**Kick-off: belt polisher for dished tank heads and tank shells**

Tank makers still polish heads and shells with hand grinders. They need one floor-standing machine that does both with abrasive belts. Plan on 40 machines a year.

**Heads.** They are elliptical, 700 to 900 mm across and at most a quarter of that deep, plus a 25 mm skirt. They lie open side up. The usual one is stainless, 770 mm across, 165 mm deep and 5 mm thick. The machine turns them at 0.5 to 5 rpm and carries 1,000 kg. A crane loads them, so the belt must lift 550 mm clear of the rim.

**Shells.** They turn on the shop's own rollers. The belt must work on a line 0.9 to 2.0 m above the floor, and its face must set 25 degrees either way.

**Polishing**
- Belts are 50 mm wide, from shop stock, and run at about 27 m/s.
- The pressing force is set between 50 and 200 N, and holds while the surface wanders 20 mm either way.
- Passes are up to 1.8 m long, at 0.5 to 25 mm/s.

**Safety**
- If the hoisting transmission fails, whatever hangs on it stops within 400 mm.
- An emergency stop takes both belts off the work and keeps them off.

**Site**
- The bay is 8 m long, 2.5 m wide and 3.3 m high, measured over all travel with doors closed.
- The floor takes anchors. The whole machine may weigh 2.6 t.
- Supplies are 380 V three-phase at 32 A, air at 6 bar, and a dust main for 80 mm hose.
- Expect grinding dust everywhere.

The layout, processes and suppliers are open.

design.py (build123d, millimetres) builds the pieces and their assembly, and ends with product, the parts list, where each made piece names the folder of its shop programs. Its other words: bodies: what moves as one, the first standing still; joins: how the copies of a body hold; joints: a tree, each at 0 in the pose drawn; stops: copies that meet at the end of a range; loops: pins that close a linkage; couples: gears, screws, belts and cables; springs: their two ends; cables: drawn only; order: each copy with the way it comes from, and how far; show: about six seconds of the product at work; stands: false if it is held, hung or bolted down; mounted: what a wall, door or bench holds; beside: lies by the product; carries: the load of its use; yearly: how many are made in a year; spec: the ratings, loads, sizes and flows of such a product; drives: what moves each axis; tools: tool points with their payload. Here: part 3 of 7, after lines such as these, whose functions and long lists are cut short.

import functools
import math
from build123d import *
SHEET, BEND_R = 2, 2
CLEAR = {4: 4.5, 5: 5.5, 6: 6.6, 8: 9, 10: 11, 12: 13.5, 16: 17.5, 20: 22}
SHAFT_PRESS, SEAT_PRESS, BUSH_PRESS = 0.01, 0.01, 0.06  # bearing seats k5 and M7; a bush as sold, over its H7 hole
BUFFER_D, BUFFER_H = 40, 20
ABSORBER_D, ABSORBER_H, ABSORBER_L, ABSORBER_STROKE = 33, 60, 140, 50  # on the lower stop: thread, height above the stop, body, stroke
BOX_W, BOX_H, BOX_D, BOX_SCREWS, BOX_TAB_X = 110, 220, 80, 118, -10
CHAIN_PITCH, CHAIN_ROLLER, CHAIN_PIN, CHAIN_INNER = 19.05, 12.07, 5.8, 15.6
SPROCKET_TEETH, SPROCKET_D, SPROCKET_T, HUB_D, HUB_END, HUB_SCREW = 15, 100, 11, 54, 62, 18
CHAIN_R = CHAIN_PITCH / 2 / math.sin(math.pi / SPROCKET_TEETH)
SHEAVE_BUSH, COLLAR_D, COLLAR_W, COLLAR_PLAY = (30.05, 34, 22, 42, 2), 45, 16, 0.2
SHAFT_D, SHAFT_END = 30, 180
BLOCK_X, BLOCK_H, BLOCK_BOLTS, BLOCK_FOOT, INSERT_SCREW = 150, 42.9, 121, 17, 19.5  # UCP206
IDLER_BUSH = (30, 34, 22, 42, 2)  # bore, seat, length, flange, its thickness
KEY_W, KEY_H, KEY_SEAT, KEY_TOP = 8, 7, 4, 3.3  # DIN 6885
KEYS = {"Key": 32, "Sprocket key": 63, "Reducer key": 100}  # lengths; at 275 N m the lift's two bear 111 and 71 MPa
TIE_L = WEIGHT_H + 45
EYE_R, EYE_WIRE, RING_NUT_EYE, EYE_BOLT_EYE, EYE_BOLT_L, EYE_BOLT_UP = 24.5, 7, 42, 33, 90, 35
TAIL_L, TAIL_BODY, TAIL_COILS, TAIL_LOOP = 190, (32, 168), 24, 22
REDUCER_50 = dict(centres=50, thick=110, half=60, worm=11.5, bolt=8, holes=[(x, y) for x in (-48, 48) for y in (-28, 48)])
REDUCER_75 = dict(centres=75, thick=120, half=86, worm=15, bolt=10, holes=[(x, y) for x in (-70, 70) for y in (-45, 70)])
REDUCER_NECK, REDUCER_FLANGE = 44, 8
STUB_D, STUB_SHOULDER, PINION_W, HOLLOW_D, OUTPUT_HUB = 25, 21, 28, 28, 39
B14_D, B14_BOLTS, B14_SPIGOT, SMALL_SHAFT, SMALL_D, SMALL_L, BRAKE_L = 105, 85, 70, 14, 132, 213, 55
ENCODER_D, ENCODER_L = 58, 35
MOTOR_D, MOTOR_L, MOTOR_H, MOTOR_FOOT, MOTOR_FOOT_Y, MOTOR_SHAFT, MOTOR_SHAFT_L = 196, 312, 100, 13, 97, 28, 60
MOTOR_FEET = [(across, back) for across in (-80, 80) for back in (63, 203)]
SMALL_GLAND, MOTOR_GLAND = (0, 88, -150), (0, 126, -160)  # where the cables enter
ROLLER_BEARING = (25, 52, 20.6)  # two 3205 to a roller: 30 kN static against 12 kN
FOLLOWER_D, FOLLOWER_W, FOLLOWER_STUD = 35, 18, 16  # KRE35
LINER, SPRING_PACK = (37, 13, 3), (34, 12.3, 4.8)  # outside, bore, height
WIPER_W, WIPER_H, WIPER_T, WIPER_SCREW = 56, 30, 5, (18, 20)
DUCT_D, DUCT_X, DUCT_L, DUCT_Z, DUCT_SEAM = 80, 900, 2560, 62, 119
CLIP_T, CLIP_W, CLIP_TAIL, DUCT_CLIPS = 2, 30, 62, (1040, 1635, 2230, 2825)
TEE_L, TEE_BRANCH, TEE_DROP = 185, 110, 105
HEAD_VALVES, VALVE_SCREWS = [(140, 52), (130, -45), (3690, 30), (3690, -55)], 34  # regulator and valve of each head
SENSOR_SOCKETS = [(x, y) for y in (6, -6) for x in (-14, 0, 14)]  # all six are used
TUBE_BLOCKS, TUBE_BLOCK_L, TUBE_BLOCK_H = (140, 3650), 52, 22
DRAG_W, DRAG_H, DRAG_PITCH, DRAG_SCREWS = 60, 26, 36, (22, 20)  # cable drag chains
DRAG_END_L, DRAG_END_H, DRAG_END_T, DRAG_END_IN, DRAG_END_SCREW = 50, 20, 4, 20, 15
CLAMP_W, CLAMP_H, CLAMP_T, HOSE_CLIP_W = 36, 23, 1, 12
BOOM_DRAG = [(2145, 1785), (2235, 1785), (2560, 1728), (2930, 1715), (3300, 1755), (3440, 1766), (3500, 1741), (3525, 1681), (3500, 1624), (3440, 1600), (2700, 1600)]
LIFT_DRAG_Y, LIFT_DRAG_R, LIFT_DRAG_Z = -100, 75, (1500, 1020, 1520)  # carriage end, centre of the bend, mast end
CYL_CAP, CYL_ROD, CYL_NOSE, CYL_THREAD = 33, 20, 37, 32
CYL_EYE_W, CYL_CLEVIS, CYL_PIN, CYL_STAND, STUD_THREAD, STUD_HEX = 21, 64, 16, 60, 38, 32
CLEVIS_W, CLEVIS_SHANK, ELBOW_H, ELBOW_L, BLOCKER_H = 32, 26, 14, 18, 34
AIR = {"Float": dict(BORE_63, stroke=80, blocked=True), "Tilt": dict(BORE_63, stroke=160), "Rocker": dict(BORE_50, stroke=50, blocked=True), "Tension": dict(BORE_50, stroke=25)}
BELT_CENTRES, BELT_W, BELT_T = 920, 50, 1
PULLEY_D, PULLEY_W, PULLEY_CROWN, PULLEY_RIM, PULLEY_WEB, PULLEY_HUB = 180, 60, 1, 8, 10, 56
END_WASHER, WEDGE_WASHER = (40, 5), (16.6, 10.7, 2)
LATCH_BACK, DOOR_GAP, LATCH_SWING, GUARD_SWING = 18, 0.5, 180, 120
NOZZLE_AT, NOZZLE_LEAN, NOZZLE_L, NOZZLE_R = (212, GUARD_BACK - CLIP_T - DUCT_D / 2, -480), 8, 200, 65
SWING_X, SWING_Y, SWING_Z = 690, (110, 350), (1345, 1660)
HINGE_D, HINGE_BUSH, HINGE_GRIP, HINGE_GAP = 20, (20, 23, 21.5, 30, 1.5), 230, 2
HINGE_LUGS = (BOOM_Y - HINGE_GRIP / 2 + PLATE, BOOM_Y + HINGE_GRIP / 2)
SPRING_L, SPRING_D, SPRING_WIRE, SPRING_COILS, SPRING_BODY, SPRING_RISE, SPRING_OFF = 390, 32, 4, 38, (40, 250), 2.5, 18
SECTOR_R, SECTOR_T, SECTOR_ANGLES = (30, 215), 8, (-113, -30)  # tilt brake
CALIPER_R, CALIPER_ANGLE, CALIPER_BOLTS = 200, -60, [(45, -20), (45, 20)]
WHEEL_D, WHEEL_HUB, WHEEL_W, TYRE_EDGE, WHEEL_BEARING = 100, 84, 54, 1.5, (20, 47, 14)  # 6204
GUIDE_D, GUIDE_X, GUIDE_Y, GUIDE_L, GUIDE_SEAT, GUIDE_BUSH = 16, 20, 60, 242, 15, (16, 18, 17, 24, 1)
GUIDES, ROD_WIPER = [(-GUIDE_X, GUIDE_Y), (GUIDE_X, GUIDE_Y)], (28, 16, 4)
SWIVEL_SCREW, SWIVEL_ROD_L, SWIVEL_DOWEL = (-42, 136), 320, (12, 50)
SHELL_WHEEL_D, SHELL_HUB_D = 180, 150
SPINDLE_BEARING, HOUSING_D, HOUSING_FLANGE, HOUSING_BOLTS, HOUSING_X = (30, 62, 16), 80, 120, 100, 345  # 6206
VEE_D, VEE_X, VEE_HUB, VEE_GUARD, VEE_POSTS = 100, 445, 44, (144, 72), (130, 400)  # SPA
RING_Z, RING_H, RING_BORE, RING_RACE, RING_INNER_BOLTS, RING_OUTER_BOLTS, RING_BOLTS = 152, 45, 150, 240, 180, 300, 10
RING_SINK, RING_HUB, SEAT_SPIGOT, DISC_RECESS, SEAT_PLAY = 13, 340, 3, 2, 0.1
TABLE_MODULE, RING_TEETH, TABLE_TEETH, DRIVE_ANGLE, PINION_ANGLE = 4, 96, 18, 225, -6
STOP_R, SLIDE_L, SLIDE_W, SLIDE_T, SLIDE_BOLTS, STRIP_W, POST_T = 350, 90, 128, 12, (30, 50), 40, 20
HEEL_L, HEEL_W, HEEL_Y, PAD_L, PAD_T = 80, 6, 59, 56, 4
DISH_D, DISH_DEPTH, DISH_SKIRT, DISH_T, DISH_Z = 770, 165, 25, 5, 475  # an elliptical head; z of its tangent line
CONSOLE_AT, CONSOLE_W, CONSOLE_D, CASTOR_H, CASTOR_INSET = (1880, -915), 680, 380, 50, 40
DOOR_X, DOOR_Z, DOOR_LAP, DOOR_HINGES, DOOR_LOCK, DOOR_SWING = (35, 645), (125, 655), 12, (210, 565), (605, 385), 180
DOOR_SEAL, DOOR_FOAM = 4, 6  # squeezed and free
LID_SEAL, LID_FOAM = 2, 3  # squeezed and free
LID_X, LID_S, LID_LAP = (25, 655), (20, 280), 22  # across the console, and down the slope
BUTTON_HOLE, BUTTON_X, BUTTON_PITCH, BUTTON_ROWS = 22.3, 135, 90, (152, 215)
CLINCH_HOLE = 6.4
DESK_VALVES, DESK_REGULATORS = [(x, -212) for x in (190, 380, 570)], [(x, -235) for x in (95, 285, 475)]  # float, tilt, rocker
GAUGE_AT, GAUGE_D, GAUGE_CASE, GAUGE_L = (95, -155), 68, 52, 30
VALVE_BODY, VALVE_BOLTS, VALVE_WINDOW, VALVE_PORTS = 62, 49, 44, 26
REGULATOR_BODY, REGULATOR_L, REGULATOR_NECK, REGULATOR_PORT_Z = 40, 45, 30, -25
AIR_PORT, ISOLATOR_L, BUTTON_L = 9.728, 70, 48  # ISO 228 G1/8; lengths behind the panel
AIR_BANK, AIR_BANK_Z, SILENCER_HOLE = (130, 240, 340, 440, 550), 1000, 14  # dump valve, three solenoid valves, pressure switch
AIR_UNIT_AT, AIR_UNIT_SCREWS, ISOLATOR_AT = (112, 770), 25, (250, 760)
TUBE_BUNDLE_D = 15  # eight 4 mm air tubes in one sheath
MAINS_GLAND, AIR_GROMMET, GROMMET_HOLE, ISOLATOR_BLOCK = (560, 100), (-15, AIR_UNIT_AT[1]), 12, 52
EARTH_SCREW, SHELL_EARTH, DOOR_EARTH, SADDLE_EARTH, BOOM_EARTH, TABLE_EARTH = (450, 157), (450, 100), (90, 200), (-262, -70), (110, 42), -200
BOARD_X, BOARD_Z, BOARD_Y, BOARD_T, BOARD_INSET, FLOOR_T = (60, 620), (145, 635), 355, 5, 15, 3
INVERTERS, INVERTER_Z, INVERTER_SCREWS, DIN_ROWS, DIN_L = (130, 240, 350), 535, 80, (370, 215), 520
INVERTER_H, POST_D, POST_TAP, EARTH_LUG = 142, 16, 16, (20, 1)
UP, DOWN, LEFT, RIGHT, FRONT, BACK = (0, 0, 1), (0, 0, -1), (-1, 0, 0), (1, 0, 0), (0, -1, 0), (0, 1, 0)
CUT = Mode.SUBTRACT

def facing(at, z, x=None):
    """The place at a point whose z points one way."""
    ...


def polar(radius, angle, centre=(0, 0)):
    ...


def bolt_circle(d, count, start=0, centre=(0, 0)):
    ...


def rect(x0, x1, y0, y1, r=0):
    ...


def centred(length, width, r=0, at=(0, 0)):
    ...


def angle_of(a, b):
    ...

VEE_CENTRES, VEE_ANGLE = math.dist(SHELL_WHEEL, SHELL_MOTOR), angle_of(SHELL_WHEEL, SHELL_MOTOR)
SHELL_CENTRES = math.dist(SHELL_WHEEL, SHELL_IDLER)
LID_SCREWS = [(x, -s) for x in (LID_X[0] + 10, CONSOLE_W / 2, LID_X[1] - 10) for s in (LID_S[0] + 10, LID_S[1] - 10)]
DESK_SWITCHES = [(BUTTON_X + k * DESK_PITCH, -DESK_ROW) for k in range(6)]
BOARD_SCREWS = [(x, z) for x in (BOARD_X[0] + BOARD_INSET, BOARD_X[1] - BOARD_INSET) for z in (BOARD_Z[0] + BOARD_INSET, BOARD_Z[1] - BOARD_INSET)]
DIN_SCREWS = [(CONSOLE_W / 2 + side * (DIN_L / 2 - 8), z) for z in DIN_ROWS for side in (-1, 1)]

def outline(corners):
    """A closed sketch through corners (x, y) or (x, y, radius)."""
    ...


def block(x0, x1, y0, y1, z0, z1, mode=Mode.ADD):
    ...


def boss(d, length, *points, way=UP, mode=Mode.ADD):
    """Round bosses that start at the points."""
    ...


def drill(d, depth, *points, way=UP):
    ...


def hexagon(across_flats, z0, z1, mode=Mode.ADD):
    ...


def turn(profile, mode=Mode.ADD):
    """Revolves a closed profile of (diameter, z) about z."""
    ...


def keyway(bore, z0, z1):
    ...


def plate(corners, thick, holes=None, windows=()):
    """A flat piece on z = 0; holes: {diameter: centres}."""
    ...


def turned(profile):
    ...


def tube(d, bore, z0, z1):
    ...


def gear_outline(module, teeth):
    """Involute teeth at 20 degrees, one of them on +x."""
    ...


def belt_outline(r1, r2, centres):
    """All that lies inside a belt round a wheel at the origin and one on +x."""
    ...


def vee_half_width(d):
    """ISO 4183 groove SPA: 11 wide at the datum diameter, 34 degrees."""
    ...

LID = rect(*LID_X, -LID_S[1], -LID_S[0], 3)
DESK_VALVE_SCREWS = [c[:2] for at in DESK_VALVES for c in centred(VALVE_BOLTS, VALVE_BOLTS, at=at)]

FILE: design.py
def make_desk_lid():
    holes = {CLEAR[5]: LID_SCREWS + DESK_VALVE_SCREWS, BUTTON_HOLE: DESK_SWITCHES, VALVE_WINDOW: DESK_VALVES, REGULATOR_NECK + 0.5: DESK_REGULATORS, GAUGE_CASE + 0.5: [GAUGE_AT]}
    return plate(LID, SHEET, holes)


INVERTER_HOLES = [(x, INVERTER_Z + z) for x in INVERTERS for z in (-INVERTER_SCREWS, INVERTER_SCREWS)]


def make_mounting_plate():
    return plate(rect(*BOARD_X, *BOARD_Z, 4), BOARD_T, {CLEAR[6]: BOARD_SCREWS, 5: INVERTER_HOLES + DIN_SCREWS, 6: [EARTH_SCREW]})


def board_post_profile():
    length = CONSOLE_D - SHEET - BOARD_Y
    return [(0, 0), (POST_D, 0), (POST_D, length - 0.5), (POST_D - 1, length), (0, length)]


def make_mounting_post():
    with BuildPart() as piece:
        turn(board_post_profile())
        drill(6, POST_TAP, (0, 0, CONSOLE_D - SHEET - BOARD_Y), way=DOWN)
    return piece.part


# ---------------------------------------------------------------- standard parts

HEX = {4: (7, 2.8, 3.2), 5: (8, 3.5, 4.7), 6: (10, 4, 5.2), 8: (13, 5.3, 6.8), 10: (16, 6.4, 8.4), 12: (18, 7.5, 10.8), 14: (21, 8.8, 12.8), 16: (24, 10, 14.8), 20: (30, 12.5, 18)}
CAP = {4: (7, 3), 5: (8.5, 4), 6: (10, 5), 8: (13, 6), 10: (16, 8), 12: (18, 10), 16: (24, 14)}
BUTTON = {4: (7.6, 2.2, 2.5), 5: (9.5, 2.75, 3), 6: (10.5, 3.3, 4), 8: (14, 4.4, 5)}
WASHER = {10: (10.5, 20, 2), 12: (13, 24, 2.5), 14: (15, 28, 2.5), 16: (17, 30, 3), 20: (21, 37, 3)}
SHAFT_CLIP = {16: (15.2, 19.6, 1), 20: (19, 23.2, 1.2), 25: (23.9, 29.9, 1.2), 30: (28.6, 35.6, 1.5)}  # DIN 471
BORE_CLIP = {47: (41, 49.5, 1.75), 52: (45, 55, 2), 62: (54, 65, 2)}  # DIN 472


def make_hex_bolt(d, length):
    with BuildPart() as piece:
        hexagon(HEX[d][0], 0, HEX[d][1])
        boss(d, length, (0, 0, -length))
    return piece.part


def make_cap_screw(d, length):
    with BuildPart() as piece:
        turn([(0, -length), (d, -length), (d, 0), (CAP[d][0], 0), (CAP[d][0], d), (0, d)])
        hexagon(CAP[d][1], 0.45 * d, d, CUT)
    return piece.part


def make_button_screw(d, length):
    head, high, key = BUTTON[d]
    with BuildPart() as piece:
        turn([(0, -length), (d, -length), (d, 0), (head, 0), (head, 0.2 * high), (0.8 * head, 0.65 * high), (0.5 * head, high), (0, high)])
        hexagon(key, 0.3 * high, high, CUT)
    return piece.part


def make_sunk_screw(d, length):
    with BuildPart() as piece:
        turn([(0, -length), (d, -length), (d, -0.62 * d), (2.24 * d, 0), (0, 0)])
        hexagon(BUTTON[d][2], -0.4 * d, 0, CUT)
    return piece.part


def nut(d, across_flats, high):
    with BuildPart() as piece:
        hexagon(across_flats, 0, high)
        drill(d, high, (0, 0, 0))
    return piece.part


def make_nut(d):
    return nut(d, HEX[d][0], HEX[d][2])


def make_lock_nut(d):
    across_flats, _, high = HEX[d]
    with BuildPart() as piece:
        hexagon(across_flats, 0, high)
        turn([(0, high), (0.94 * across_flats, high), (0.8 * across_flats, high + 0.3 * d), (0, high + 0.3 * d)])
        drill(d, high + 0.3 * d, (0, 0, 0))
    return piece.part


def make_wedge_washer():
    return tube(*WEDGE_WASHER[:2], 0, WEDGE_WASHER[2])


def make_rod_nut():
    return nut(16, 24, 8)


def make_panel_nut():
    return nut(22, 27, 5)


def make_regulator_nut():
    return nut(REGULATOR_NECK, 36, 8)


def make_gauge_nut():
    return tube(GAUGE_D - 4, GAUGE_CASE, 0, 8)


def make_clinch_nut():
    return turned([(5, -0.9), (CLINCH_HOLE, -0.9), (CLINCH_HOLE, 0), (8.7, 0), (8.7, 2), (5, 2)])


def make_washer(d):
    bore, outside, thick = WASHER[d]
    return tube(outside, bore, 0, thick)


def circlip(bore, outside, thick):
    """A slit ring without its lugs."""
    with BuildPart() as piece:
        turn([(bore, 0), (outside, 0), (outside, thick), (bore, thick)])
        block(-0.25, 0.25, -outside, 0, 0, thick, CUT)
    return piece.part


def make_shaft_circlip(d):
    return circlip(*SHAFT_CLIP[d])


def make_bore_circlip(d):
    return circlip(*BORE_CLIP[d])


def parallel_key(name):
    with BuildPart() as piece:
        with BuildSketch():
            SlotOverall(KEYS[name], KEY_W)
        extrude(amount=KEY_H)
    return piece.part


def make_key():
    return parallel_key("Key")


def make_sprocket_key():
    return parallel_key("Sprocket key")


def make_reducer_key():
    return parallel_key("Reducer key")


def make_shaft_collar():
    with BuildPart() as piece:
        add(tube(COLLAR_D, SHAFT_D, -COLLAR_W / 2, COLLAR_W / 2))
        drill(8, COLLAR_D / 2, (0, 0, 0), way=BACK)
    return piece.part


def make_slip_liner():
    return tube(*LINER[:2], 0, LINER[2])


def make_disc_spring_pack():
    """Three nested discs at three quarters of their travel, drawn flat as one."""
    return tube(*SPRING_PACK[:2], 0, SPRING_PACK[2])


def make_swivel_dowel():
    d, length = SWIVEL_DOWEL
    return turned([(0, 0), (d, 0), (d, length), (0, length)])


def make_swivel_screw():
    return turned([(0, -SWIVEL_ROD_L), (16, -SWIVEL_ROD_L), (16, 0), (0, 0)])


def make_tie_rod():
    return turned([(0, -TIE_L), (16, -TIE_L), (16, 0), (0, 0)])


def eye(z):
    with Locations(facing((0, 0, z), FRONT)):
        Torus(EYE_R, EYE_WIRE)


def make_ring_nut():
    with BuildPart() as piece:
        turn([(0, 0), (35, 0), (35, 12), (28, 22), (0, 22)])
        eye(RING_NUT_EYE)
        drill(16, 28, (0, 0, 0))
    return piece.part


def make_eye_bolt():
    with BuildPart() as piece:
        turn([(0, -EYE_BOLT_L), (16, -EYE_BOLT_L), (16, 0), (35, 0), (35, 6), (28, 13), (0, 13)])
        eye(EYE_BOLT_EYE)
    return piece.part


def make_clevis_pin():
    d, grip = CYL_PIN - 0.06, CLEVIS_W + 0.2
    return turned([(0, -4), (22, -4), (22, 0), (d, 0), (d, grip), (15.2, grip), (15.2, grip + 1.1), (d, grip + 1.1), (d, grip + 4), (d - 2, grip + 5), (0, grip + 5)])


def make_clip_pin():
    """Its leaf runs along +x, to a clip that springs over the clevis's shank."""
    leaf, half, start, wide = 0.8, CLEVIS_W / 2, CYL_CLEVIS - 16, 12
    with BuildPart() as piece:
        extrude(outline(rect(-10, start + wide, -10, 10, 5)), -leaf)
        block(start, start + wide, -3, 3, 0, half)
        boss(CLEVIS_SHANK + 2 * leaf, wide, (start, 0, half), way=RIGHT)
        drill(CLEVIS_SHANK, wide, (start, 0, half), way=RIGHT)
        block(start, start + wide, -half, half, half + 4, CLEVIS_W, CUT)
        boss(CYL_PIN - 0.06, CLEVIS_W + 3, (0, 0, 0))
    return piece.part


def bush(bore, seat, length, flange, thick):
    return turned([(bore, thick - length), (seat - 1, thick - length), (seat + BUSH_PRESS, thick - length + 1), (seat + BUSH_PRESS, 0), (flange, 0), (flange, thick), (bore, thick)])


def make_hinge_bush():
    return bush(*HINGE_BUSH)


def make_guide_bush():
    return bush(*GUIDE_BUSH)


def make_idler_bush():
    return bush(*IDLER_BUSH)


def make_sheave_bush():
    return bush(*SHEAVE_BUSH)


def make_rod_wiper():
    return tube(*ROD_WIPER[:2], 0, ROD_WIPER[2])


def make_rail_wiper():
    """Its lip lies on y = 0."""
    return plate(rect(-WIPER_W / 2, WIPER_W / 2, 0, WIPER_H), WIPER_T, {CLEAR[5]: [(side * WIPER_SCREW[0], WIPER_SCREW[1]) for side in (-1, 1)]})


def bearing_ring(size, inner):
    """The balls are drawn as one ridge on the inner ring."""
    bore, outside, width = size
    land = bore + 0.32 * (outside - bore) + (0 if inner else 0.1)
    face = bore if inner else outside
    return turned([(face, 0), (land, 0), (land, width / 2 - 3), (land + 6, width / 2), (land, width / 2 + 3), (land, width), (face, width)])


def make_roller_bearing_inner():
    return bearing_ring(ROLLER_BEARING, True)


def make_roller_bearing_outer():
    return bearing_ring(ROLLER_BEARING, False)


def make_wheel_bearing_inner():
    return tube(28.6, WHEEL_BEARING[0], 0, WHEEL_BEARING[2])


def make_wheel_bearing_outer():
    return tube(WHEEL_BEARING[1], 28.7, 0, WHEEL_BEARING[2])


def make_spindle_bearing_inner():
    return bearing_ring(SPINDLE_BEARING, True)


def make_spindle_bearing_outer():
    return bearing_ring(SPINDLE_BEARING, False)


def make_track_roller_stud():
    """Its collar seats on z = 0; the eccentric sleeve and the thread point to -z."""
    d, top = FOLLOWER_STUD, FOLLOWER_W + 1.1
    return turned([(0, -32), (d, -32), (d, -14), (d + 3.95, -14), (d + 3.95, 0), (27, 0), (27, 0.9), (20, 0.9), (20, top), (27, top), (27, top + 1), (0, top + 1)])


def make_track_roller_ring():
    return tube(FOLLOWER_D, 20.06, 1, 1 + FOLLOWER_W)


def make_pillow_block_housing():
    """The shaft's axis is z; the foot lies at -y."""
    with BuildPart() as piece:
        extrude(Plane.XZ.offset(BLOCK_H) * outline(centred(165, 48, 14)), -BLOCK_FOOT)
        extrude(outline([(-45, -30), (45, -30), (41, 41, 40), (-41, 41, 40)]), 15.5, both=True)
        turn([(0, -16), (40.1, -16), (40.1, -4), (48.1, 0), (40.1, 4), (40.1, 12), (58, 12), (58, 16), (0, 16)], CUT)
        drill(17, BLOCK_FOOT, (-BLOCK_BOLTS / 2, -BLOCK_H, 0), (BLOCK_BOLTS / 2, -BLOCK_H, 0), way=BACK)
        boss(6, 10, (0, 39, 0), way=BACK)  # grease nipple
    return piece.part


def make_pillow_block_insert():
    with BuildPart() as piece:
        turn([(SHAFT_D, -15), (40, -15), (40, -4), (48, 0), (40, 4), (40, 24), (SHAFT_D, 24)])
        drill(6, 22, (0, 0, INSERT_SCREW), way=BACK)
    return piece.part


def make_set_screw(d, length):
    with BuildPart() as piece:
        turn([(0, -length), (d - 1.2, -length), (d, 0.6 - length), (d, 0), (0, 0)])
        hexagon(d / 2, -0.4 * length, 0, CUT)
    return piece.part


def make_sprocket():
    half = SPROCKET_T / 2
    with BuildPart() as piece:
        with BuildSketch():
            Circle(SPROCKET_D / 2)
            with PolarLocations(CHAIN_R + 5, SPROCKET_TEETH):
                SlotCenterToCenter(10, CHAIN_ROLLER + 0.3, mode=CUT)
        extrude(amount=half, both=True)
        boss(HUB_D, HUB_END, (0, 0, 0))
        drill(SHAFT_D, HUB_END + half, (0, 0, -half))
        keyway(SHAFT_D, -half, HUB_END)
        drill(8, HUB_D / 2, (0, 0, HUB_SCREW), way=BACK)
    return piece.part


def make_rubber_buffer():
    return turned([(0, -20), (8, -20), (8, 0), (BUFFER_D, 0), (BUFFER_D, BUFFER_H, 3), (0, BUFFER_H)])


def make_shock_absorber():
    """Drawn with its rod out; the body's front lies on z = 0."""
    return turned([(0, -ABSORBER_L), (ABSORBER_D, -ABSORBER_L), (ABSORBER_D, 0), (10, 0), (10, ABSORBER_STROKE), (25, ABSORBER_STROKE), (25, ABSORBER_H), (0, ABSORBER_H)])


def make_limit_switch():
    """Inductive, with its sensing face on z = 0."""
    return turned([(0, -60), (12, -60), (12, -52), (18, -52), (18, 0), (0, 0)])


def make_guard_switch():
    return make_limit_switch()


def make_switch_nut():
    return nut(18, 24, 4)


def slewing_race(play):
    d = RING_RACE + play
    return [(d, 14), (d + 16, 22), (d, 30)]


def make_slewing_inner_ring():
    with BuildPart() as piece:
        turn([(RING_BORE, 0), (RING_RACE, 0), *slewing_race(0), (RING_RACE, RING_H - 5), (RING_BORE, RING_H - 5)])
        with Locations(*[(x, y, RING_H - 5) for x, y in bolt_circle(RING_INNER_BOLTS, RING_BOLTS)]):
            CounterBoreHole(CLEAR[12] / 2, 10, RING_SINK)
    return piece.part


def make_slewing_gear_ring():
    with BuildPart() as piece:
        extrude(Pos(0, 0, 5) * gear_outline(TABLE_MODULE, RING_TEETH), 32, dir=UP)
        boss(RING_HUB, RING_H - 5, (0, 0, 5))
        turn([(0, 0), (RING_RACE + 0.1, 0), *slewing_race(0.1), (RING_RACE + 0.1, RING_H), (0, RING_H)], CUT)
        drill(12, RING_H, *[(x, y, 0) for x, y in bolt_circle(RING_OUTER_BOLTS, RING_BOLTS)])
    return piece.part


def flat_belt(d1, d2, centres):
    with BuildPart() as piece:
        with BuildSketch():
            add(belt_outline(d1 / 2 + BELT_T, d2 / 2 + BELT_T, centres))
            add(belt_outline(d1 / 2, d2 / 2, centres), mode=CUT)
        extrude(amount=BELT_W / 2, both=True)
    return piece.part


def make_dish_belt():
    return flat_belt(WHEEL_D, PULLEY_D, BELT_CENTRES)


def make_shell_belt():
    return flat_belt(WHEEL_D, SHELL_WHEEL_D, SHELL_CENTRES)


def make_vee_belt():
    top, root = VEE_D + 5.5, VEE_D - 14.5
    section = [(d / 2, side * vee_half_width(d)) for d, side in ((top, -1), (root, -1), (root, 1), (top, 1))]
    with BuildPart() as piece:
        sweep(Plane.YZ * outline(section), belt_outline(VEE_D / 2, VEE_D / 2, VEE_CENTRES).wire())
    return piece.part


def extension_spring(length, body, coils, eye, loops=2):
    """Its loops lie about y, near z = length and z = 0; its close coils are drawn as ribs."""
    start, end = body
    pitch, bore = (end - start) / coils, SPRING_D - 2 * SPRING_WIRE
    ribs = [(SPRING_D - 3 * (k % 2 == 0), start + k * pitch / 2) for k in range(2 * coils + 1)]
    with BuildPart() as piece:
        turn([(bore, start), *ribs, (bore, end)])
        for loop, coil in ((length - 2, end - 3), (2, start + 3))[:loops]:
            boss(SPRING_WIRE, SPRING_D - 5, (2.5 - SPRING_D / 2, 0, coil), way=RIGHT)
            boss(SPRING_WIRE - 0.2, abs(coil - loop), (0, 0, min(loop, coil)))
            boss(eye + 2 * SPRING_WIRE, SPRING_WIRE, (0, -SPRING_WIRE / 2, loop), way=BACK)
            drill(eye, SPRING_WIRE, (0, -SPRING_WIRE / 2, loop), way=BACK)
    return piece.part


def make_balance_spring():
    return extension_spring(SPRING_L, SPRING_BODY, SPRING_COILS, 14)


def make_tail_spring():
    """Its plug is the nut of the counterweight's middle tie rod; its loop hooks into the chain's last bush."""
    with BuildPart() as piece:
        add(extension_spring(TAIL_L, TAIL_BODY, TAIL_COILS, TAIL_LOOP, loops=1))
        hexagon(SPRING_D + SPRING_WIRE, 0, TAIL_BODY[0])
        drill(16, 28, (0, 0, 0))
    return piece.part


def make_stop_pad():
    return plate(centred(PAD_L, POST_T), PAD_T)


def make_dish():
    """The work piece; its tangent line lies on z = 0."""
    r = DISH_D / 2
    with BuildPart() as piece:
        with BuildSketch(Plane.XZ):
            Ellipse(r, DISH_DEPTH)
            Ellipse(r - DISH_T, DISH_DEPTH - DISH_T, mode=CUT)
            Rectangle(DISH_D, DISH_D, align=(Align.MIN, Align.MAX), mode=Mode.INTERSECT)
            add(outline(rect(r - DISH_T, r, 0, DISH_SKIRT)))
        revolve(axis=Axis.Z)
    return piece.part


# ---------------------------------------------------------------- motors and reducers

def fins(d, z0, z1):
    fin = ((0.44, -1.6), (0.499, -1), (0.499, 1), (0.44, 1.6))
    extrude(Pos(0, 0, z0) * outline([polar(r * d, 360 * k / 32 + a) for k in range(32) for r, a in fin]), z1 - z0)


def fan_cowl(d, length):
    with BuildPart() as piece:
        turn([(0, -length), (d, -length, 0.08 * d), (d, 0.4 * d - length), (0.94 * d, 0.4 * d - length), (0.94 * d, 3 - length, 0.06 * d), (0, 3 - length)])
        with Locations(*[(0.085 * d * i, 0.085 * d * j, -length) for i in range(-4, 5) for j in range(-4, 5) if 1 < math.hypot(i, j) < 4.2]):
            Box(0.05 * d, 0.05 * d, 8, mode=CUT)
    return piece.part


def rotor(d, z0, z1, fan_z):
    """The cage and the cooling fan."""
    boss(0.44 * d, z1 - z0, (0, 0, z0))
    with Locations((0, 0, fan_z)):
        with PolarLocations(0, 3):
            Box(0.72 * d, 3, 0.16 * d)


def terminal_box(side, y0, y1, z):
    """With its lid, and a gland that faces the fan."""
    block(-side / 2, side / 2, y0, y1 - 6, z - side / 2, z + side / 2)
    block(-side / 2 - 2, side / 2 + 2, y1 - 6, y1, z - side / 2 - 2, z + side / 2 + 2)
    boss(22, 14, (0, y1 - 20, z - side / 2), way=DOWN)


def small_motor_housing():
    """The flange's face lies on z = 0, the shaft points to +z and the terminal box to +y."""
    front, back = -37, 0.4 * SMALL_D - SMALL_L
    with BuildPart() as piece:
        fins(SMALL_D, back, front)
        turn([(0, front - 14), (0.96 * SMALL_D, front - 14), (0.96 * SMALL_D, front), (B14_D, front + 8), (B14_D, 0), (B14_SPIGOT, 0), (B14_SPIGOT, 2.5), (0, 2.5)])
        terminal_box(80, 50, SMALL_GLAND[1] + 20, SMALL_GLAND[2] + 54)
        drill(6, 14, *[(x, y, 0) for x, y in bolt_circle(B14_BOLTS, 4, 45)], way=DOWN)
        drill(SMALL_SHAFT + 0.1, SMALL_L + 3, (0, 0, -SMALL_L))
        drill(0.44 * SMALL_D + 0.6, 80.2, (0, 0, -135.1))
    return piece.part


def small_motor_rotor(brake=0):
    length = SMALL_L + brake
    with BuildPart() as piece:
        turn([(0, 14 - length), (SMALL_SHAFT, 14 - length), (SMALL_SHAFT, 29), (SMALL_SHAFT - 2, 30), (0, 30)])
        block(-2.5, 2.5, 0, 9, 5, 25)  # key
        rotor(SMALL_D, -135, -55, 27 - length)
    return piece.part


def make_lift_motor_housing():
    return small_motor_housing()


def make_lift_motor_brake():
    back = 0.4 * SMALL_D - SMALL_L
    return turned([(SMALL_SHAFT + 0.1, back), (SMALL_D, back), (SMALL_D, back - 10), (110, back - 10), (110, back + 6 - BRAKE_L), (SMALL_D, back + 6 - BRAKE_L), (SMALL_D, back - BRAKE_L),
                   (SMALL_SHAFT + 0.1, back - BRAKE_L)])


def make_lift_motor_cowl():
    return fan_cowl(SMALL_D, SMALL_L + BRAKE_L)


def make_lift_motor_rotor():
    return small_motor_rotor(BRAKE_L)


def motor_encoder(length):
    """Sits on the fan cowl; its coupling to the shaft isn't drawn."""
    return turned([(0, -length - ENCODER_L), (ENCODER_D, -length - ENCODER_L, 3), (ENCODER_D, -length), (0, -length)])


def make_lift_motor_encoder():
    return motor_encoder(SMALL_L + BRAKE_L)


def make_feed_motor_encoder():
    return motor_encoder(SMALL_L)


def make_feed_motor_housing():
    return small_motor_housing()


def make_feed_motor_cowl():
    return fan_cowl(SMALL_D, SMALL_L)


def make_feed_motor_rotor():
    return small_motor_rotor()


def make_table_motor_housing():
    return small_motor_housing()


def make_table_motor_cowl():
    return fan_cowl(SMALL_D, SMALL_L)


def make_table_motor_rotor():
    return small_motor_rotor()


def make_belt_motor_housing():
    """The shaft's shoulder lies on z = 0, the terminal box at +y and the feet at +x."""
    front, back = -28, 0.4 * MOTOR_D - MOTOR_L
    with BuildPart() as piece:
        fins(MOTOR_D, back, front)
        turn([(0, front - 20), (0.96 * MOTOR_D, front - 20), (0.96 * MOTOR_D, front), (0.85 * MOTOR_D, -11), (78, -11), (78, -1), (0, -1)])
        terminal_box(100, 80, MOTOR_GLAND[1] + 20, MOTOR_GLAND[2] + 64)
        for side in (-1, 1):
            block(MOTOR_H - MOTOR_FOOT, MOTOR_H, side * 50, side * MOTOR_FOOT_Y, -221, -45)
            block(50, MOTOR_H, side * 50, side * 66, -221, -45)
        drill(12, MOTOR_FOOT, *[(MOTOR_H, across, -behind) for across, behind in MOTOR_FEET], way=LEFT)
        boss(20, 24, (-80, 0, -110), way=LEFT)
        with Locations((-117, 0, -110)):
            Torus(16, 4)  # lifting eye
        drill(35.1, MOTOR_L, (0, 0, -MOTOR_L))
        drill(0.44 * MOTOR_D + 0.8, 130.2, (0, 0, -195.1))
    return piece.part


def make_belt_motor_cowl():
    return fan_cowl(MOTOR_D, MOTOR_L)


def make_belt_motor_sensor():
    return motor_encoder(MOTOR_L)

def make_belt_motor_rotor():
    with BuildPart() as piece:
        turn([(0, 20 - MOTOR_L), (35, 20 - MOTOR_L), (35, 0), (MOTOR_SHAFT, 0), (MOTOR_SHAFT, MOTOR_SHAFT_L - 1), (MOTOR_SHAFT - 2, MOTOR_SHAFT_L), (0, MOTOR_SHAFT_L)])
        block(7, MOTOR_SHAFT / 2 + KEY_H - KEY_SEAT, -KEY_W / 2, KEY_W / 2, 5, MOTOR_SHAFT_L - 5)
        drill(10, 26, (0, 0, MOTOR_SHAFT_L), way=DOWN)
        rotor(MOTOR_D, -195, -65, 40 - MOTOR_L)
    return piece.part


def reducer_case(centres, thick, half, worm, bolt, holes):
    """The output's axis is z; the worm lies along x at -y, with the IEC 71 B14 flange at +x."""
    low, face = -centres - worm - 22, half + REDUCER_NECK
    with BuildPart() as piece:
        extrude(outline(rect(-half, half, low, half, 14)), thick / 2 - 8, both=True)
        boss(1.4 * half, thick, (0, 0, -thick / 2))
        boss(2.4 * bolt, thick, *[(x, y, -thick / 2) for x, y in holes])
        for z in (-24, -8, 8, 24):
            block(22 - half, half - 22, half - 6, half, z - 4, z + 4, CUT)  # cooling grooves
        boss(56, REDUCER_NECK + 14, (half - 14, -centres, 0), way=RIGHT)
        boss(B14_D, REDUCER_FLANGE, (face, -centres, 0), way=LEFT)
        drill(B14_SPIGOT + 0.05, 3, (face, -centres, 0), way=LEFT)
        drill(CLEAR[6], REDUCER_FLANGE, *[(face, y, z) for y, z in bolt_circle(B14_BOLTS, 4, 45, (-centres, 0))], way=LEFT)
        drill(CLEAR[bolt], thick, *[(x, y, -thick / 2) for x, y in holes])
        drill(2 * worm + 0.1, face + half - 8, (face, -centres, 0), way=LEFT)
        drill(2 * worm + 6.1, 10.2, (7.9 - half, -centres, 0), way=RIGHT)
        drill(2 * (centres - worm) + 2, 30.2, (0, 0, -15.1))
        drill(OUTPUT_HUB + 0.1, thick, (0, 0, -thick / 2))
    return piece.part


def reducer_worm(centres, half, worm, **_):
    """Its thread isn't drawn; its bore takes the motor's keyed shaft."""
    face = half + REDUCER_NECK - 3
    with BuildPart() as piece:
        boss(2 * worm, face + half - 8, (face, -centres, 0), way=LEFT)
        boss(2 * worm + 6, 10, (8 - half, -centres, 0), way=RIGHT)  # thrust bearing
        drill(SMALL_SHAFT, 30, (face, -centres, 0), way=LEFT)
        block(face - 30, face, -centres - 2.5, 2.5 - centres, 0, 9.3, CUT)
    return piece.part


def worm_wheel(centres, thick, worm, **_):
    boss(2 * (centres - worm) - 1, 30, (0, 0, -15))
    boss(OUTPUT_HUB, thick, (0, 0, -thick / 2))


def reducer_output(size):
    """The wheel with a keyed stub toward -z, grooved for a circlip."""
    shoulder = -size["thick"] / 2 - STUB_SHOULDER
    grip = shoulder - PINION_W
    with BuildPart() as piece:
        worm_wheel(**size)
        turn([(0, 0), (32, 0), (32, shoulder), (STUB_D, shoulder), (STUB_D, grip), (23.9, grip), (23.9, grip - 1.3), (STUB_D, grip - 1.3), (STUB_D, grip - 3), (STUB_D - 1, grip - 3.5), (0, grip - 3.5)])
        block(0, STUB_D / 2 + KEY_H - KEY_SEAT, -KEY_W / 2, KEY_W / 2, grip + 2, shoulder - 2)
    return piece.part


def make_feed_reducer_case():
    return reducer_case(**REDUCER_50)


def make_feed_reducer_worm():
    return reducer_worm(**REDUCER_50)


def make_feed_reducer_wheel():
    return reducer_output(REDUCER_50)


def make_table_reducer_case():
    return reducer_case(**REDUCER_75)


def make_table_reducer_worm():
    return reducer_worm(**REDUCER_75)


def make_table_reducer_wheel():
    return reducer_output(REDUCER_75)


def make_lift_reducer_case():
    return reducer_case(**REDUCER_50)


def make_lift_reducer_worm():
    return reducer_worm(**REDUCER_50)


def make_lift_reducer_wheel():
    """Its stub drives the second stage's worm."""
    face = REDUCER_50["thick"] / 2
    with BuildPart() as piece:
        worm_wheel(**REDUCER_50)
        boss(SMALL_SHAFT, 30, (0, 0, face))
        block(0, 9, -2.5, 2.5, face + 5, face + 28)
    return piece.part


def make_lift_output_case():
    return reducer_case(**REDUCER_75)


def make_lift_output_worm():
    return reducer_worm(**REDUCER_75)


def make_lift_output_wheel():
    thick = REDUCER_75["thick"]
    with BuildPart() as piece:
        worm_wheel(**REDUCER_75)
        drill(HOLLOW_D, thick, (0, 0, -thick / 2))
        keyway(HOLLOW_D, -thick / 2, thick / 2)
    return piece.part


# ---------------------------------------------------------------- pneumatics

def cylinder_ports(size):
    return -CYL_CAP / 2, CYL_CAP / 2 - size["body"] - size["stroke"]


def cylinder_barrel(size):
    """The front face lies on z = 0, the rod points to +z and the ports to +y."""
    side = size["side"] - 3
    with BuildPart() as piece:
        with BuildSketch(Plane.XY.offset(-CYL_CAP)):
            RectangleRounded(side, side, 12)
            Circle(size["bore"] / 2, mode=CUT)
            with PolarLocations(side / 2, 4):
                Rectangle(5, 5, mode=CUT)  # sensor slots
        extrude(amount=2 * CYL_CAP - size["body"] - size["stroke"])
    return piece.part


def end_cap(side, z):
    """With a push-in elbow and one-way throttle in its port."""
    extrude(Pos(0, 0, z) * outline(centred(side, side, 6)), CYL_CAP / 2, both=True)
    boss(15, ELBOW_H + 8, (0, side / 2, z), way=BACK)
    boss(13, ELBOW_L, (0, side / 2 + ELBOW_H, z), way=DOWN)


def cylinder_front(size):
    with BuildPart() as piece:
        end_cap(size["side"], -CYL_CAP / 2)
        if size.get("blocked"):
            boss(18, BLOCKER_H, (0, size["side"] / 2, -CYL_CAP / 2), way=BACK)  # pilot-operated check valve
        boss(size["collar"], 27, (0, 0, 0))
        drill(CYL_ROD + 0.1, CYL_CAP + 27, (0, 0, -CYL_CAP))
        drill(8, 18, *centred(size["screws"], size["screws"]), way=DOWN)
    return piece.part


def cylinder_rear(size, with_eye=True):
    back = -size["body"] - size["stroke"]
    pin = back - size["eye"]
    with BuildPart() as piece:
        end_cap(size["side"], back + CYL_CAP / 2)
        if with_eye:
            extrude(Plane.YZ * outline([(-20, back), (-16, pin - 16, 15), (16, pin - 16, 15), (20, back)]), CYL_EYE_W / 2, both=True)
            drill(CYL_PIN, CYL_EYE_W, (-CYL_EYE_W / 2, 0, pin), way=RIGHT)
    return piece.part


def cylinder_rod(size):
    """Drawn fully in, with its piston."""
    back, front, tip, piston = CYL_CAP - size["body"] - size["stroke"], -CYL_CAP - size["stroke"], CYL_NOSE + CYL_THREAD, size["bore"] - 0.1
    return turned([(0, back), (piston, back), (piston, front), (CYL_ROD, front), (CYL_ROD, CYL_NOSE), (16, CYL_NOSE), (16, tip - 1), (14, tip), (0, tip)])


def cylinder_switch_at(size):
    return size["side"] / 2 - 1, 0, CYL_CAP + 30 - size["body"] - size["stroke"]


def cylinder_switch(size):
    """Lies in the barrel's slot at +x, and closes when the rod is in."""
    x, _, z = cylinder_switch_at(size)
    with BuildPart() as piece:
        block(x - 3, x + 3, -2.5, 2.5, z - 26, z)
    return piece.part


def make_float_cylinder_switch():
    return cylinder_switch(AIR["Float"])


def make_tilt_cylinder_switch():
    return cylinder_switch(AIR["Tilt"])


def clevis_fork():
    """ISO 8140: the pin lies along x at the origin, the shank toward -z."""
    half = CLEVIS_W / 2
    extrude(Plane.YZ * outline([(-half, -44), (half, -44), (half, 19, 10), (-half, 19, 10)]), half, both=True)
    block(-CYL_PIN / 2, CYL_PIN / 2, -half, half, -32, 19, CUT)
    drill(CYL_PIN, CLEVIS_W, (-half, 0, 0), way=RIGHT)


def make_rod_clevis():
    with BuildPart() as piece:
        clevis_fork()
        boss(CLEVIS_SHANK, CYL_CLEVIS - 44, (0, 0, -CYL_CLEVIS))
        drill(16, CYL_CLEVIS - 32, (0, 0, -CYL_CLEVIS))
    return piece.part


def make_chain_anchor():
    """Its tongue is as wide as an inner link of ISO 606 12B-1, and takes a pin of the connecting link."""
    end = -CYL_CLEVIS - 9
    with BuildPart() as piece:
        clevis_fork()
        extrude(Plane.YZ * outline([(-12, -44), (-9, end, 8), (9, end, 8), (12, -44)]), CHAIN_INNER / 2, both=True)
        drill(CHAIN_PIN, CHAIN_INNER, (-CHAIN_INNER / 2, 0, -CYL_CLEVIS), way=RIGHT)
    return piece.part


def make_float_cylinder_barrel():
    return cylinder_barrel(AIR["Float"])


def make_float_cylinder_front():
    return cylinder_front(AIR["Float"])


def make_float_cylinder_rear():
    return cylinder_rear(AIR["Float"])


def make_float_cylinder_rod():
    return cylinder_rod(AIR["Float"])


def make_tilt_cylinder_barrel():
    return cylinder_barrel(AIR["Tilt"])


def make_tilt_cylinder_front():
    return cylinder_front(AIR["Tilt"])


def make_tilt_cylinder_rear():
    return cylinder_rear(AIR["Tilt"])


def make_tilt_cylinder_rod():
    return cylinder_rod(AIR["Tilt"])


def make_rocker_cylinder_barrel():
    return cylinder_barrel(AIR["Rocker"])


def make_rocker_cylinder_front():
    return cylinder_front(AIR["Rocker"])


def make_rocker_cylinder_rear():
    return cylinder_rear(AIR["Rocker"])


def make_rocker_cylinder_rod():
    return cylinder_rod(AIR["Rocker"])


def make_tension_cylinder_barrel():
    return cylinder_barrel(AIR["Tension"])


def make_tension_cylinder_front():
    return cylinder_front(AIR["Tension"])


def make_tension_cylinder_rear():
    return cylinder_rear(AIR["Tension"], with_eye=False)


def make_tension_cylinder_rod():
    return cylinder_rod(AIR["Tension"])


def valve_foot():
    extrude(outline(centred(2 * VALVE_SCREWS + 14, 24, 4)), 3)
    drill(CLEAR[5], 3, (-VALVE_SCREWS, 0, 0), (VALVE_SCREWS, 0, 0))


def make_tension_regulator():
    with BuildPart() as piece:
        valve_foot()
        block(-20, 20, -18, 18, 3, 43)
        boss(28, 38, (0, 18, 23), way=BACK)  # knob
        turn([(0, 43), (14, 43), (14, 48), (40, 48), (40, 64, 2), (0, 64)])  # gauge
    return piece.part


def make_tension_valve():
    with BuildPart() as piece:
        valve_foot()
        block(-26, 26, -16, 16, 3, 36)
        turn([(0, 36), (20, 36), (20, 44), (7, 46), (7, 62), (16, 66), (16, 80, 5), (0, 80)])  # lever
    return piece.part


def make_tube_block():
    with BuildPart() as piece:
        valve_foot()
        extrude(outline(centred(TUBE_BLOCK_L, 24, 2)), TUBE_BLOCK_H)
    return piece.part


def make_pressure_switch():
    with BuildPart() as piece:
        valve_foot()
        extrude(outline(centred(TUBE_BLOCK_L, 24, 4)), TUBE_BLOCK_H)
        boss(14, 2, (0, 0, TUBE_BLOCK_H))  # setting screw
    return piece.part


def make_sensor_box():
    with BuildPart() as piece:
        valve_foot()
        extrude(outline(centred(TUBE_BLOCK_L, 24, 2)), TUBE_BLOCK_H - 6)
        boss(9, TUBE_BLOCK_H, *[(x, y, 0) for x, y in SENSOR_SOCKETS])  # M8 sockets
    return piece.part


def solenoid_valve(side):
    """The coil stands at +y and the ports at -y; the silencer points through the wall."""
    with BuildPart() as piece:
        valve_foot()
        block(-24, 24, -20, 20, 0, side)
        block(-14, 14, 20, 55, 4, 28)
        boss(SILENCER_HOLE - 1, 22, (0, 0, 0), way=DOWN)
    return piece.part


def make_dump_valve():
    return solenoid_valve(44)


def make_solenoid_valve():
    return solenoid_valve(32)


def make_tilt_brake():
    """Its back lies on z = 0 and x points away from the hinge; drawn applied, with its pads as one with the body."""
    jaw = SWING_Y[1] - HINGE_LUGS[1] - SECTOR_T
    with BuildPart() as piece:
        extrude(outline(rect(-20, 70, -35, 35, 10)), 40)
        block(-20, 20, -35, 35, jaw, jaw + SECTOR_T, CUT)
        with Locations((30, 0, 40)):
            add(turned([(0, 0), (100, 0), (100, 50, 8), (0, 50)]))  # spring chamber
        drill(10, 25, *[(x, y, 0) for x, y in CALIPER_BOLTS])
    return piece.part


def make_air_unit():
    """Filter, regulator and lubricator on a wall bracket; y is up."""
    with BuildPart() as piece:
        extrude(outline(rect(-35, 35, -15, 42, 4)), 3)
        drill(CLEAR[5], 3, (-AIR_UNIT_SCREWS, 32, 0), (AIR_UNIT_SCREWS, 32, 0))
        block(-22, 62, -18, 18, 3, 43)
        boss(28, 44, (0, 18, 24), way=BACK)
        boss(14, 26, (44, 18, 24), way=BACK)
        boss(30, 52, (0, -18, 24), (42, -18, 24), way=FRONT)  # bowls
        boss(38, 18, (0, 0, 43))  # gauge
        boss(14, 30, (62, 0, 24), way=RIGHT)
    return piece.part


# ---------------------------------------------------------------- dust extraction and cable carriers

def make_spiral_duct():
    """The lock seam is drawn as rings."""
    seams = [(d, z + dz) for z in range(DUCT_SEAM // 2, DUCT_L - 20, DUCT_SEAM) for d, dz in ((DUCT_D, -5), (DUCT_D + 4, 0), (DUCT_D, 5))]
    return turned([(DUCT_D - 1.2, 0), (DUCT_D, 0), *seams, (DUCT_D, DUCT_L), (DUCT_D - 1.2, DUCT_L)])


def make_duct_tee():
    """Its spigot goes into the duct at z = 0; the branch points to -y."""
    d = DUCT_D - 1.2
    with BuildPart() as piece:
        boss(d, TEE_L + 35, (0, 0, -TEE_L))
        boss(d - 2, TEE_DROP, (0, 0, -TEE_BRANCH), way=FRONT)
        boss(d + 5, 5, (0, 0, -5), (0, 0, 20 - TEE_L))
        boss(DUCT_D, 20, (0, 0, -TEE_L))
        boss(DUCT_D, 20, (0, -TEE_DROP, -TEE_BRANCH), way=BACK)
        drill(d - 1.6, TEE_L + 35, (0, 0, -TEE_L))
        drill(d - 3.6, TEE_DROP, (0, 0, -TEE_BRANCH), way=FRONT)
    return piece.part


def duct_bend(first, radius, angle, second):
    """Runs up to z = 0, bends toward +y and runs on."""
    with BuildPart() as piece:
        with BuildLine(Plane.YZ) as path:
            Line((0, -first), (0, 0))
            JernArc((0, 0), (0, 1), radius, -angle)
            PolarLine(polar(radius, 180 - angle, (radius, 0)), second, 90 - angle)
        with BuildSketch(Plane.XY.offset(-first)):
            Circle(DUCT_D / 2)
            Circle(DUCT_D / 2 - 0.8, mode=CUT)
        sweep(path=path.wire())
    return piece.part


def make_dish_nozzle():
    return duct_bend(NOZZLE_L, NOZZLE_R, 90, 40)


def make_shell_nozzle():
    return duct_bend(75, NOZZLE_R, 30, 40)


def make_duct_clip():
    """A P-clip about z; its tail lies on the plane y = 42 and points to -x."""
    r = DUCT_D / 2
    with BuildPart() as piece:
        with BuildSketch():
            Circle(r + CLIP_T)
            add(outline(rect(-CLIP_TAIL - 16, 0, r, r + CLIP_T)))
            Circle(r, mode=CUT)
            with Locations(Location(polar(r, 130), 130)):
                Rectangle(8, 3, mode=CUT)
        extrude(amount=CLIP_W / 2, both=True)
        drill(CLEAR[8], CLIP_T, (-CLIP_TAIL, r, 0), way=BACK)
    return piece.part


def drag_chain(points):
    """Links along a path in x and y that starts along +x, with an end bracket below the first link; drawn rigid."""
    path = Wire.make_polygon([Vector(*p) for p in points], close=False)
    count = round(path.length / DRAG_PITCH)
    pins = [path @ (k / count) for k in range(count + 1)]
    links = [Location((a + b) / 2, (0, 0, angle_of(tuple(a), tuple(b)))) for a, b in zip(pins, pins[1:])]
    (x, y), half, top, end = points[0], DRAG_W / 2, DRAG_H / 2, DRAG_PITCH / 2 - 3
    edge = [(-end, top - 7), (3 - end, top), (end - 3, top), (end, top - 7)]
    upper, lower = ([tuple((link * Pos(u, side * v)).position)[:2] for link in links for u, v in edge] for side in (1, -1))
    with BuildPart() as piece:
        with BuildSketch(Plane.XY.offset(-half), Plane.XY.offset(half - 4)):
            add(outline(upper + lower[::-1]))
            with Locations(*pins[1:-1]):
                Circle(3, mode=CUT)
        extrude(amount=4, clean=False)
        with BuildSketch(Plane.XY.offset(2 - half)):
            with Locations(*[link * Pos(0, (-1) ** k * (top - 2)) for k, link in enumerate(links)]):
                Rectangle(20, 3)
        extrude(amount=DRAG_W - 4, clean=False)
        with BuildSketch(Plane.XZ.offset(top - y)):
            add(outline(rect(x - DRAG_SCREWS[0] - 8, x + 14, -half, half)))
            with Locations(*[(x - DRAG_SCREWS[0], side * DRAG_SCREWS[1]) for side in (-1, 1)]):
                Circle(CLEAR[5] / 2, mode=CUT)
        extrude(amount=-3, clean=False)
    return piece.part


def make_boom_drag_chain():
    return drag_chain([(x - BOOM_DRAG[0][0], z - BOOM_DRAG[0][1]) for x, z in BOOM_DRAG])


def make_lift_drag_chain():
    start, bend, end = LIFT_DRAG_Z
    return drag_chain([(0, 0), *[polar(LIFT_DRAG_R, a, (start - bend, LIFT_DRAG_R)) for a in range(-90, 91, 15)], (start - end, 2 * LIFT_DRAG_R)])


def make_drag_chain_end():
    """The chain's last link lies along x between its cheeks, whose holes take the link's studs."""
    half = DRAG_W / 2 + 0.5
    with BuildPart() as piece:
        block(-DRAG_END_L / 2, DRAG_END_L / 2, -half - 2, half + 2, 0, DRAG_END_H)
        block(-DRAG_END_L, DRAG_END_L, -half, half, DRAG_END_T, DRAG_END_H, CUT)
        drill(6, 2 * half + 4, (0, -half - 2, DRAG_END_H - 5), way=BACK)
        with Locations((-DRAG_END_SCREW, 0, DRAG_END_T), (DRAG_END_SCREW, 0, DRAG_END_T)):
            CounterSinkHole(CLEAR[5] / 2, 5.6, counter_sink_angle=90)
    return piece.part


def make_cable_clamp():
    """Cables run along x through its strap; its screw is at the origin."""
    with BuildPart() as piece:
        extrude(outline(rect(-7, 10, -7, 7, 3)), CLAMP_T)
        with BuildSketch(Plane.YZ.offset(8)):
            add(outline(rect(-CLAMP_W / 2, CLAMP_W / 2, 0, CLAMP_H, 4)))
            add(outline(rect(CLAMP_T - CLAMP_W / 2, CLAMP_W / 2 - CLAMP_T, CLAMP_T, CLAMP_H - CLAMP_T, 3)), mode=CUT)
        extrude(amount=10)
        drill(CLEAR[5], CLAMP_T, (0, 0, 0))
    return piece.part


def make_hose_clip():
    """Drawn on the bare spigot, without the hose's cuff under it."""
    with BuildPart() as piece:
        boss(DUCT_D + 1.6, HOSE_CLIP_W, (0, 0, 0))
        block(-10, 10, DUCT_D / 2 - 2, DUCT_D / 2 + 9, 0, HOSE_CLIP_W)  # worm housing
        drill(DUCT_D, HOSE_CLIP_W, (0, 0, 0))
    return piece.part


def make_junction_box():
    with BuildPart() as piece:
        extrude(outline(centred(30, 2 * BOX_SCREWS + 14, 5, (BOX_TAB_X, 0))), 3)
        extrude(outline(centred(BOX_W - 2, BOX_H - 2, 5)), BOX_D - 10)
        extrude(Pos(0, 0, BOX_D - 10) * outline(centred(BOX_W, BOX_H, 6)), 10)
        drill(CLEAR[5], 3, (BOX_TAB_X, -BOX_SCREWS, 0), (BOX_TAB_X, BOX_SCREWS, 0))
    return piece.part


# ---------------------------------------------------------------- fittings

def make_hinge_pin_half():
    """A weld-on bullet hinge about z."""
    return turned([(0, -25), (10, -25, 3), (10, 0), (6, 0), (6, 17), (5, 18), (0, 18)])


def make_hinge_door_half():
    """Its welding edge lies at +x."""
    with BuildPart() as piece:
        turn([(6.1, 0.05), (10, 0.05), (10, 25, 3), (0, 25), (0, 19), (6.1, 19)])
        block(4, 5, -0.6, 0.6, 0.05, 22)
    return piece.part


def make_latch_base():
    """Lies on x = 0; the lever turns about z at x = -9."""
    with BuildPart() as piece:
        block(-2, 0, -8, 42, -13, 13)
        for z in (-13, 10):
            block(-15, 0, -7, 7, z, z + 3)
        boss(4, 26, (-9, 0, -13))
    return piece.part


def make_latch_lever():
    """Hooks over the door's face; its link, which locks past centre, is drawn as one with it."""
    door = -LATCH_BACK - SHEET - DOOR_GAP
    with BuildPart() as piece:
        extrude(outline([(-14, 5, 4), (-14, door - 9, 5), (22, door - 9), (22, door - 3), (8, door - 3), (8, door), (-4, door), (-4, 5, 4)]), 9.9, both=True)
        drill(4.1, 20, (-9, 0, -10))
    return piece.part


def make_latch_grip():
    with BuildPart() as piece:
        boss(9, 55, (22, -LATCH_BACK - SHEET - DOOR_GAP - 7, 0), way=RIGHT)
    return piece.part


def make_castor():
    """The stem stands on z = 0; the wheel is drawn as one with its fork."""
    with BuildPart() as piece:
        turn([(0, -8), (32, -8), (32, 0), (8, 0), (8, 15), (0, 15)])
        extrude(Plane.XZ * outline([(-14, -8), (14, -8), (20, 14 - CASTOR_H, 5), (4, 14 - CASTOR_H, 5)]), 13, both=True)
        boss(38, 20, (12, -10, 19 - CASTOR_H), way=BACK)
    return piece.part


def gland(thread, bore, across_flats):
    with BuildPart() as piece:
        turn([(0, -10), (thread, -10), (thread, 0), (across_flats - 2, 0), (across_flats - 2, 24, 2), (0, 24)])
        hexagon(across_flats, 0, 6)
        drill(bore, 34, (0, 0, -10))
    return piece.part


def make_conduit_gland():
    return gland(32, 25, 38)


def make_conduit_gland_nut():
    return nut(32, 38, 5)


def make_tube_gland():
    return gland(25, TUBE_BUNDLE_D, 30)


def make_tube_gland_nut():
    return nut(25, 30, 5)


def make_cable_gland():
    return gland(20, 13, 25)


def make_cable_gland_nut():
    return nut(20, 25, 4)


def make_grommet():
    lip = GROMMET_HOLE + 2.5
    return turned([(8, -1.5), (lip, -1.5, 1), (lip, 0), (GROMMET_HOLE, 0), (GROMMET_HOLE, SHEET), (lip, SHEET), (lip, SHEET + 1.5, 1), (8, SHEET + 1.5)])


# ---------------------------------------------------------------- controls

def panel_device(head, depth=BUTTON_L, grip=None):
    """For a 22 mm hole to IEC 60947-5-1, with the panel's face on z = 0; grip: a knob's length and its two heights."""
    with BuildPart() as piece:
        turn([(0, -depth), (20, -depth), (20, -14), (22, -14), (22, 0), *head, (0, head[-1][1])])
        if grip:
            block(-4, 4, -grip[0] / 2, grip[0] / 2, *grip[1:])
    return piece.part


BEZEL = [(30, 0), (30, 9), (24, 11)]


def make_green_button():
    return panel_device([*BEZEL, (24, 15, 2)])


def make_white_button():
    return panel_device([*BEZEL, (24, 15, 2)])


def make_power_lamp():
    return panel_device([(29, 0), (29, 16, 7)])


def make_key_switch():
    return panel_device([*BEZEL, (20, 18)], grip=(20, 18, 42))


def make_selector_switch():
    return panel_device([*BEZEL, (24, 16)], grip=(30, 16, 30))


def make_emergency_stop():
    return panel_device([*BEZEL, (24, 22), (40, 24), (40, 38, 6)])


def make_main_isolator():
    return panel_device([(64, 0), (64, 6), (40, 8), (40, 16)], ISOLATOR_L, (56, 16, 34))


def make_isolator_block():
    """The contact block, which locks onto the handle's stem behind the panel nut."""
    with BuildPart() as piece:
        extrude(Pos(0, 0, -14) * outline(centred(ISOLATOR_BLOCK, ISOLATOR_BLOCK, 3)), 14 - ISOLATOR_L)
        drill(20, ISOLATOR_L, (0, 0, 0), way=DOWN)
    return piece.part


def make_desk_regulator():
    """Its shoulder bears under the lid on z = 0; inlet and outlet lie along x."""
    with BuildPart() as piece:
        extrude(outline(centred(REGULATOR_BODY, REGULATOR_BODY, 5)), -REGULATOR_L)
        turn([(0, 0), (REGULATOR_NECK, 0), (REGULATOR_NECK, 12), (28, 12), (26, 48, 3), (0, 48)])
        for side in (-1, 1):
            drill(AIR_PORT, 10, (side * REGULATOR_BODY / 2, 0, REGULATOR_PORT_Z), way=(-side, 0, 0))
    return piece.part


def make_desk_valve():
    """Stands on the lid, with supply and both working ports underneath; the exhaust blows out at its side."""
    with BuildPart() as piece:
        extrude(outline(centred(VALVE_BODY, VALVE_BODY, 6)), 32)
        turn([(0, 32), (46, 32), (42, 56, 3), (0, 56)])
        boss(14, 22, (0, -VALVE_BODY / 2, 16), way=FRONT)  # silencer
        drill(5, 12, *centred(VALVE_BOLTS, VALVE_BOLTS))
        drill(AIR_PORT, 10, *[(x, y, 0) for x, y in bolt_circle(VALVE_PORTS, 3, 180)])
    return piece.part


def make_desk_valve_lever():
    """Drawn in its middle position."""
    with BuildPart() as piece:
        turn([(0, 56), (26, 56), (26, 62), (34, 64), (34, 78, 4), (0, 78)])
        block(-5, 5, -45, 0, 66, 78)
    return piece.part


def make_desk_gauge():
    with BuildPart() as piece:
        turn([(0, -GAUGE_L), (GAUGE_CASE, -GAUGE_L), (GAUGE_CASE, 0), (GAUGE_D, 0), (GAUGE_D - 4, 6), (GAUGE_CASE, 6), (GAUGE_CASE, 4), (0, 4)])
        drill(AIR_PORT, 10, (0, 0, -GAUGE_L))
    return piece.part


def make_door_lock_body():
    return turned([(12.1, -14), (22, -14), (22, 0), (30, 0), (26, 6), (12.1, 6)])


def make_door_lock_wing():
    with BuildPart() as piece:
        turn([(0, -14.1), (12, -14.1), (12, 6.1), (18, 6.1), (18, 10), (0, 10)])
        block(-3, 3, -16, 16, 10, 24)
    return piece.part


def make_door_lock_cam():
    """Its cranked tongue bears behind the door's frame."""
    frame = -2 * SHEET - DOOR_SEAL
    with BuildPart() as piece:
        extrude(Plane.XZ * outline([(-9, -17), (40, -17), (40, frame), (30, frame), (30, -14.1), (-9, -14.1)]), 9, both=True)
        for side in (-1, 1):  # ramps that draw the door onto its seal
            extrude(Plane.YZ.offset(30) * outline([(2 * side, frame), (9 * side, frame), (9 * side, frame - 4)]), 10, mode=CUT)
    return piece.part


def make_door_seal():
    (x0, x1), (z0, z1) = DOOR_X, DOOR_Z
    return plate(rect(x0 + 2, x1 - 2, z0 + 2, z1 - 2), DOOR_FOAM, windows=[rect(x0 + 10, x1 - 10, z0 + 10, z1 - 10)])


def make_lid_seal():
    (x0, x1), (s0, s1), lap = LID_X, LID_S, LID_LAP - 1
    return plate(rect(x0 + 1, x1 - 1, 1 - s1, -1 - s0), LID_FOAM, {CLEAR[6]: LID_SCREWS}, [rect(x0 + lap, x1 - lap, lap - s1, -lap - s0)])
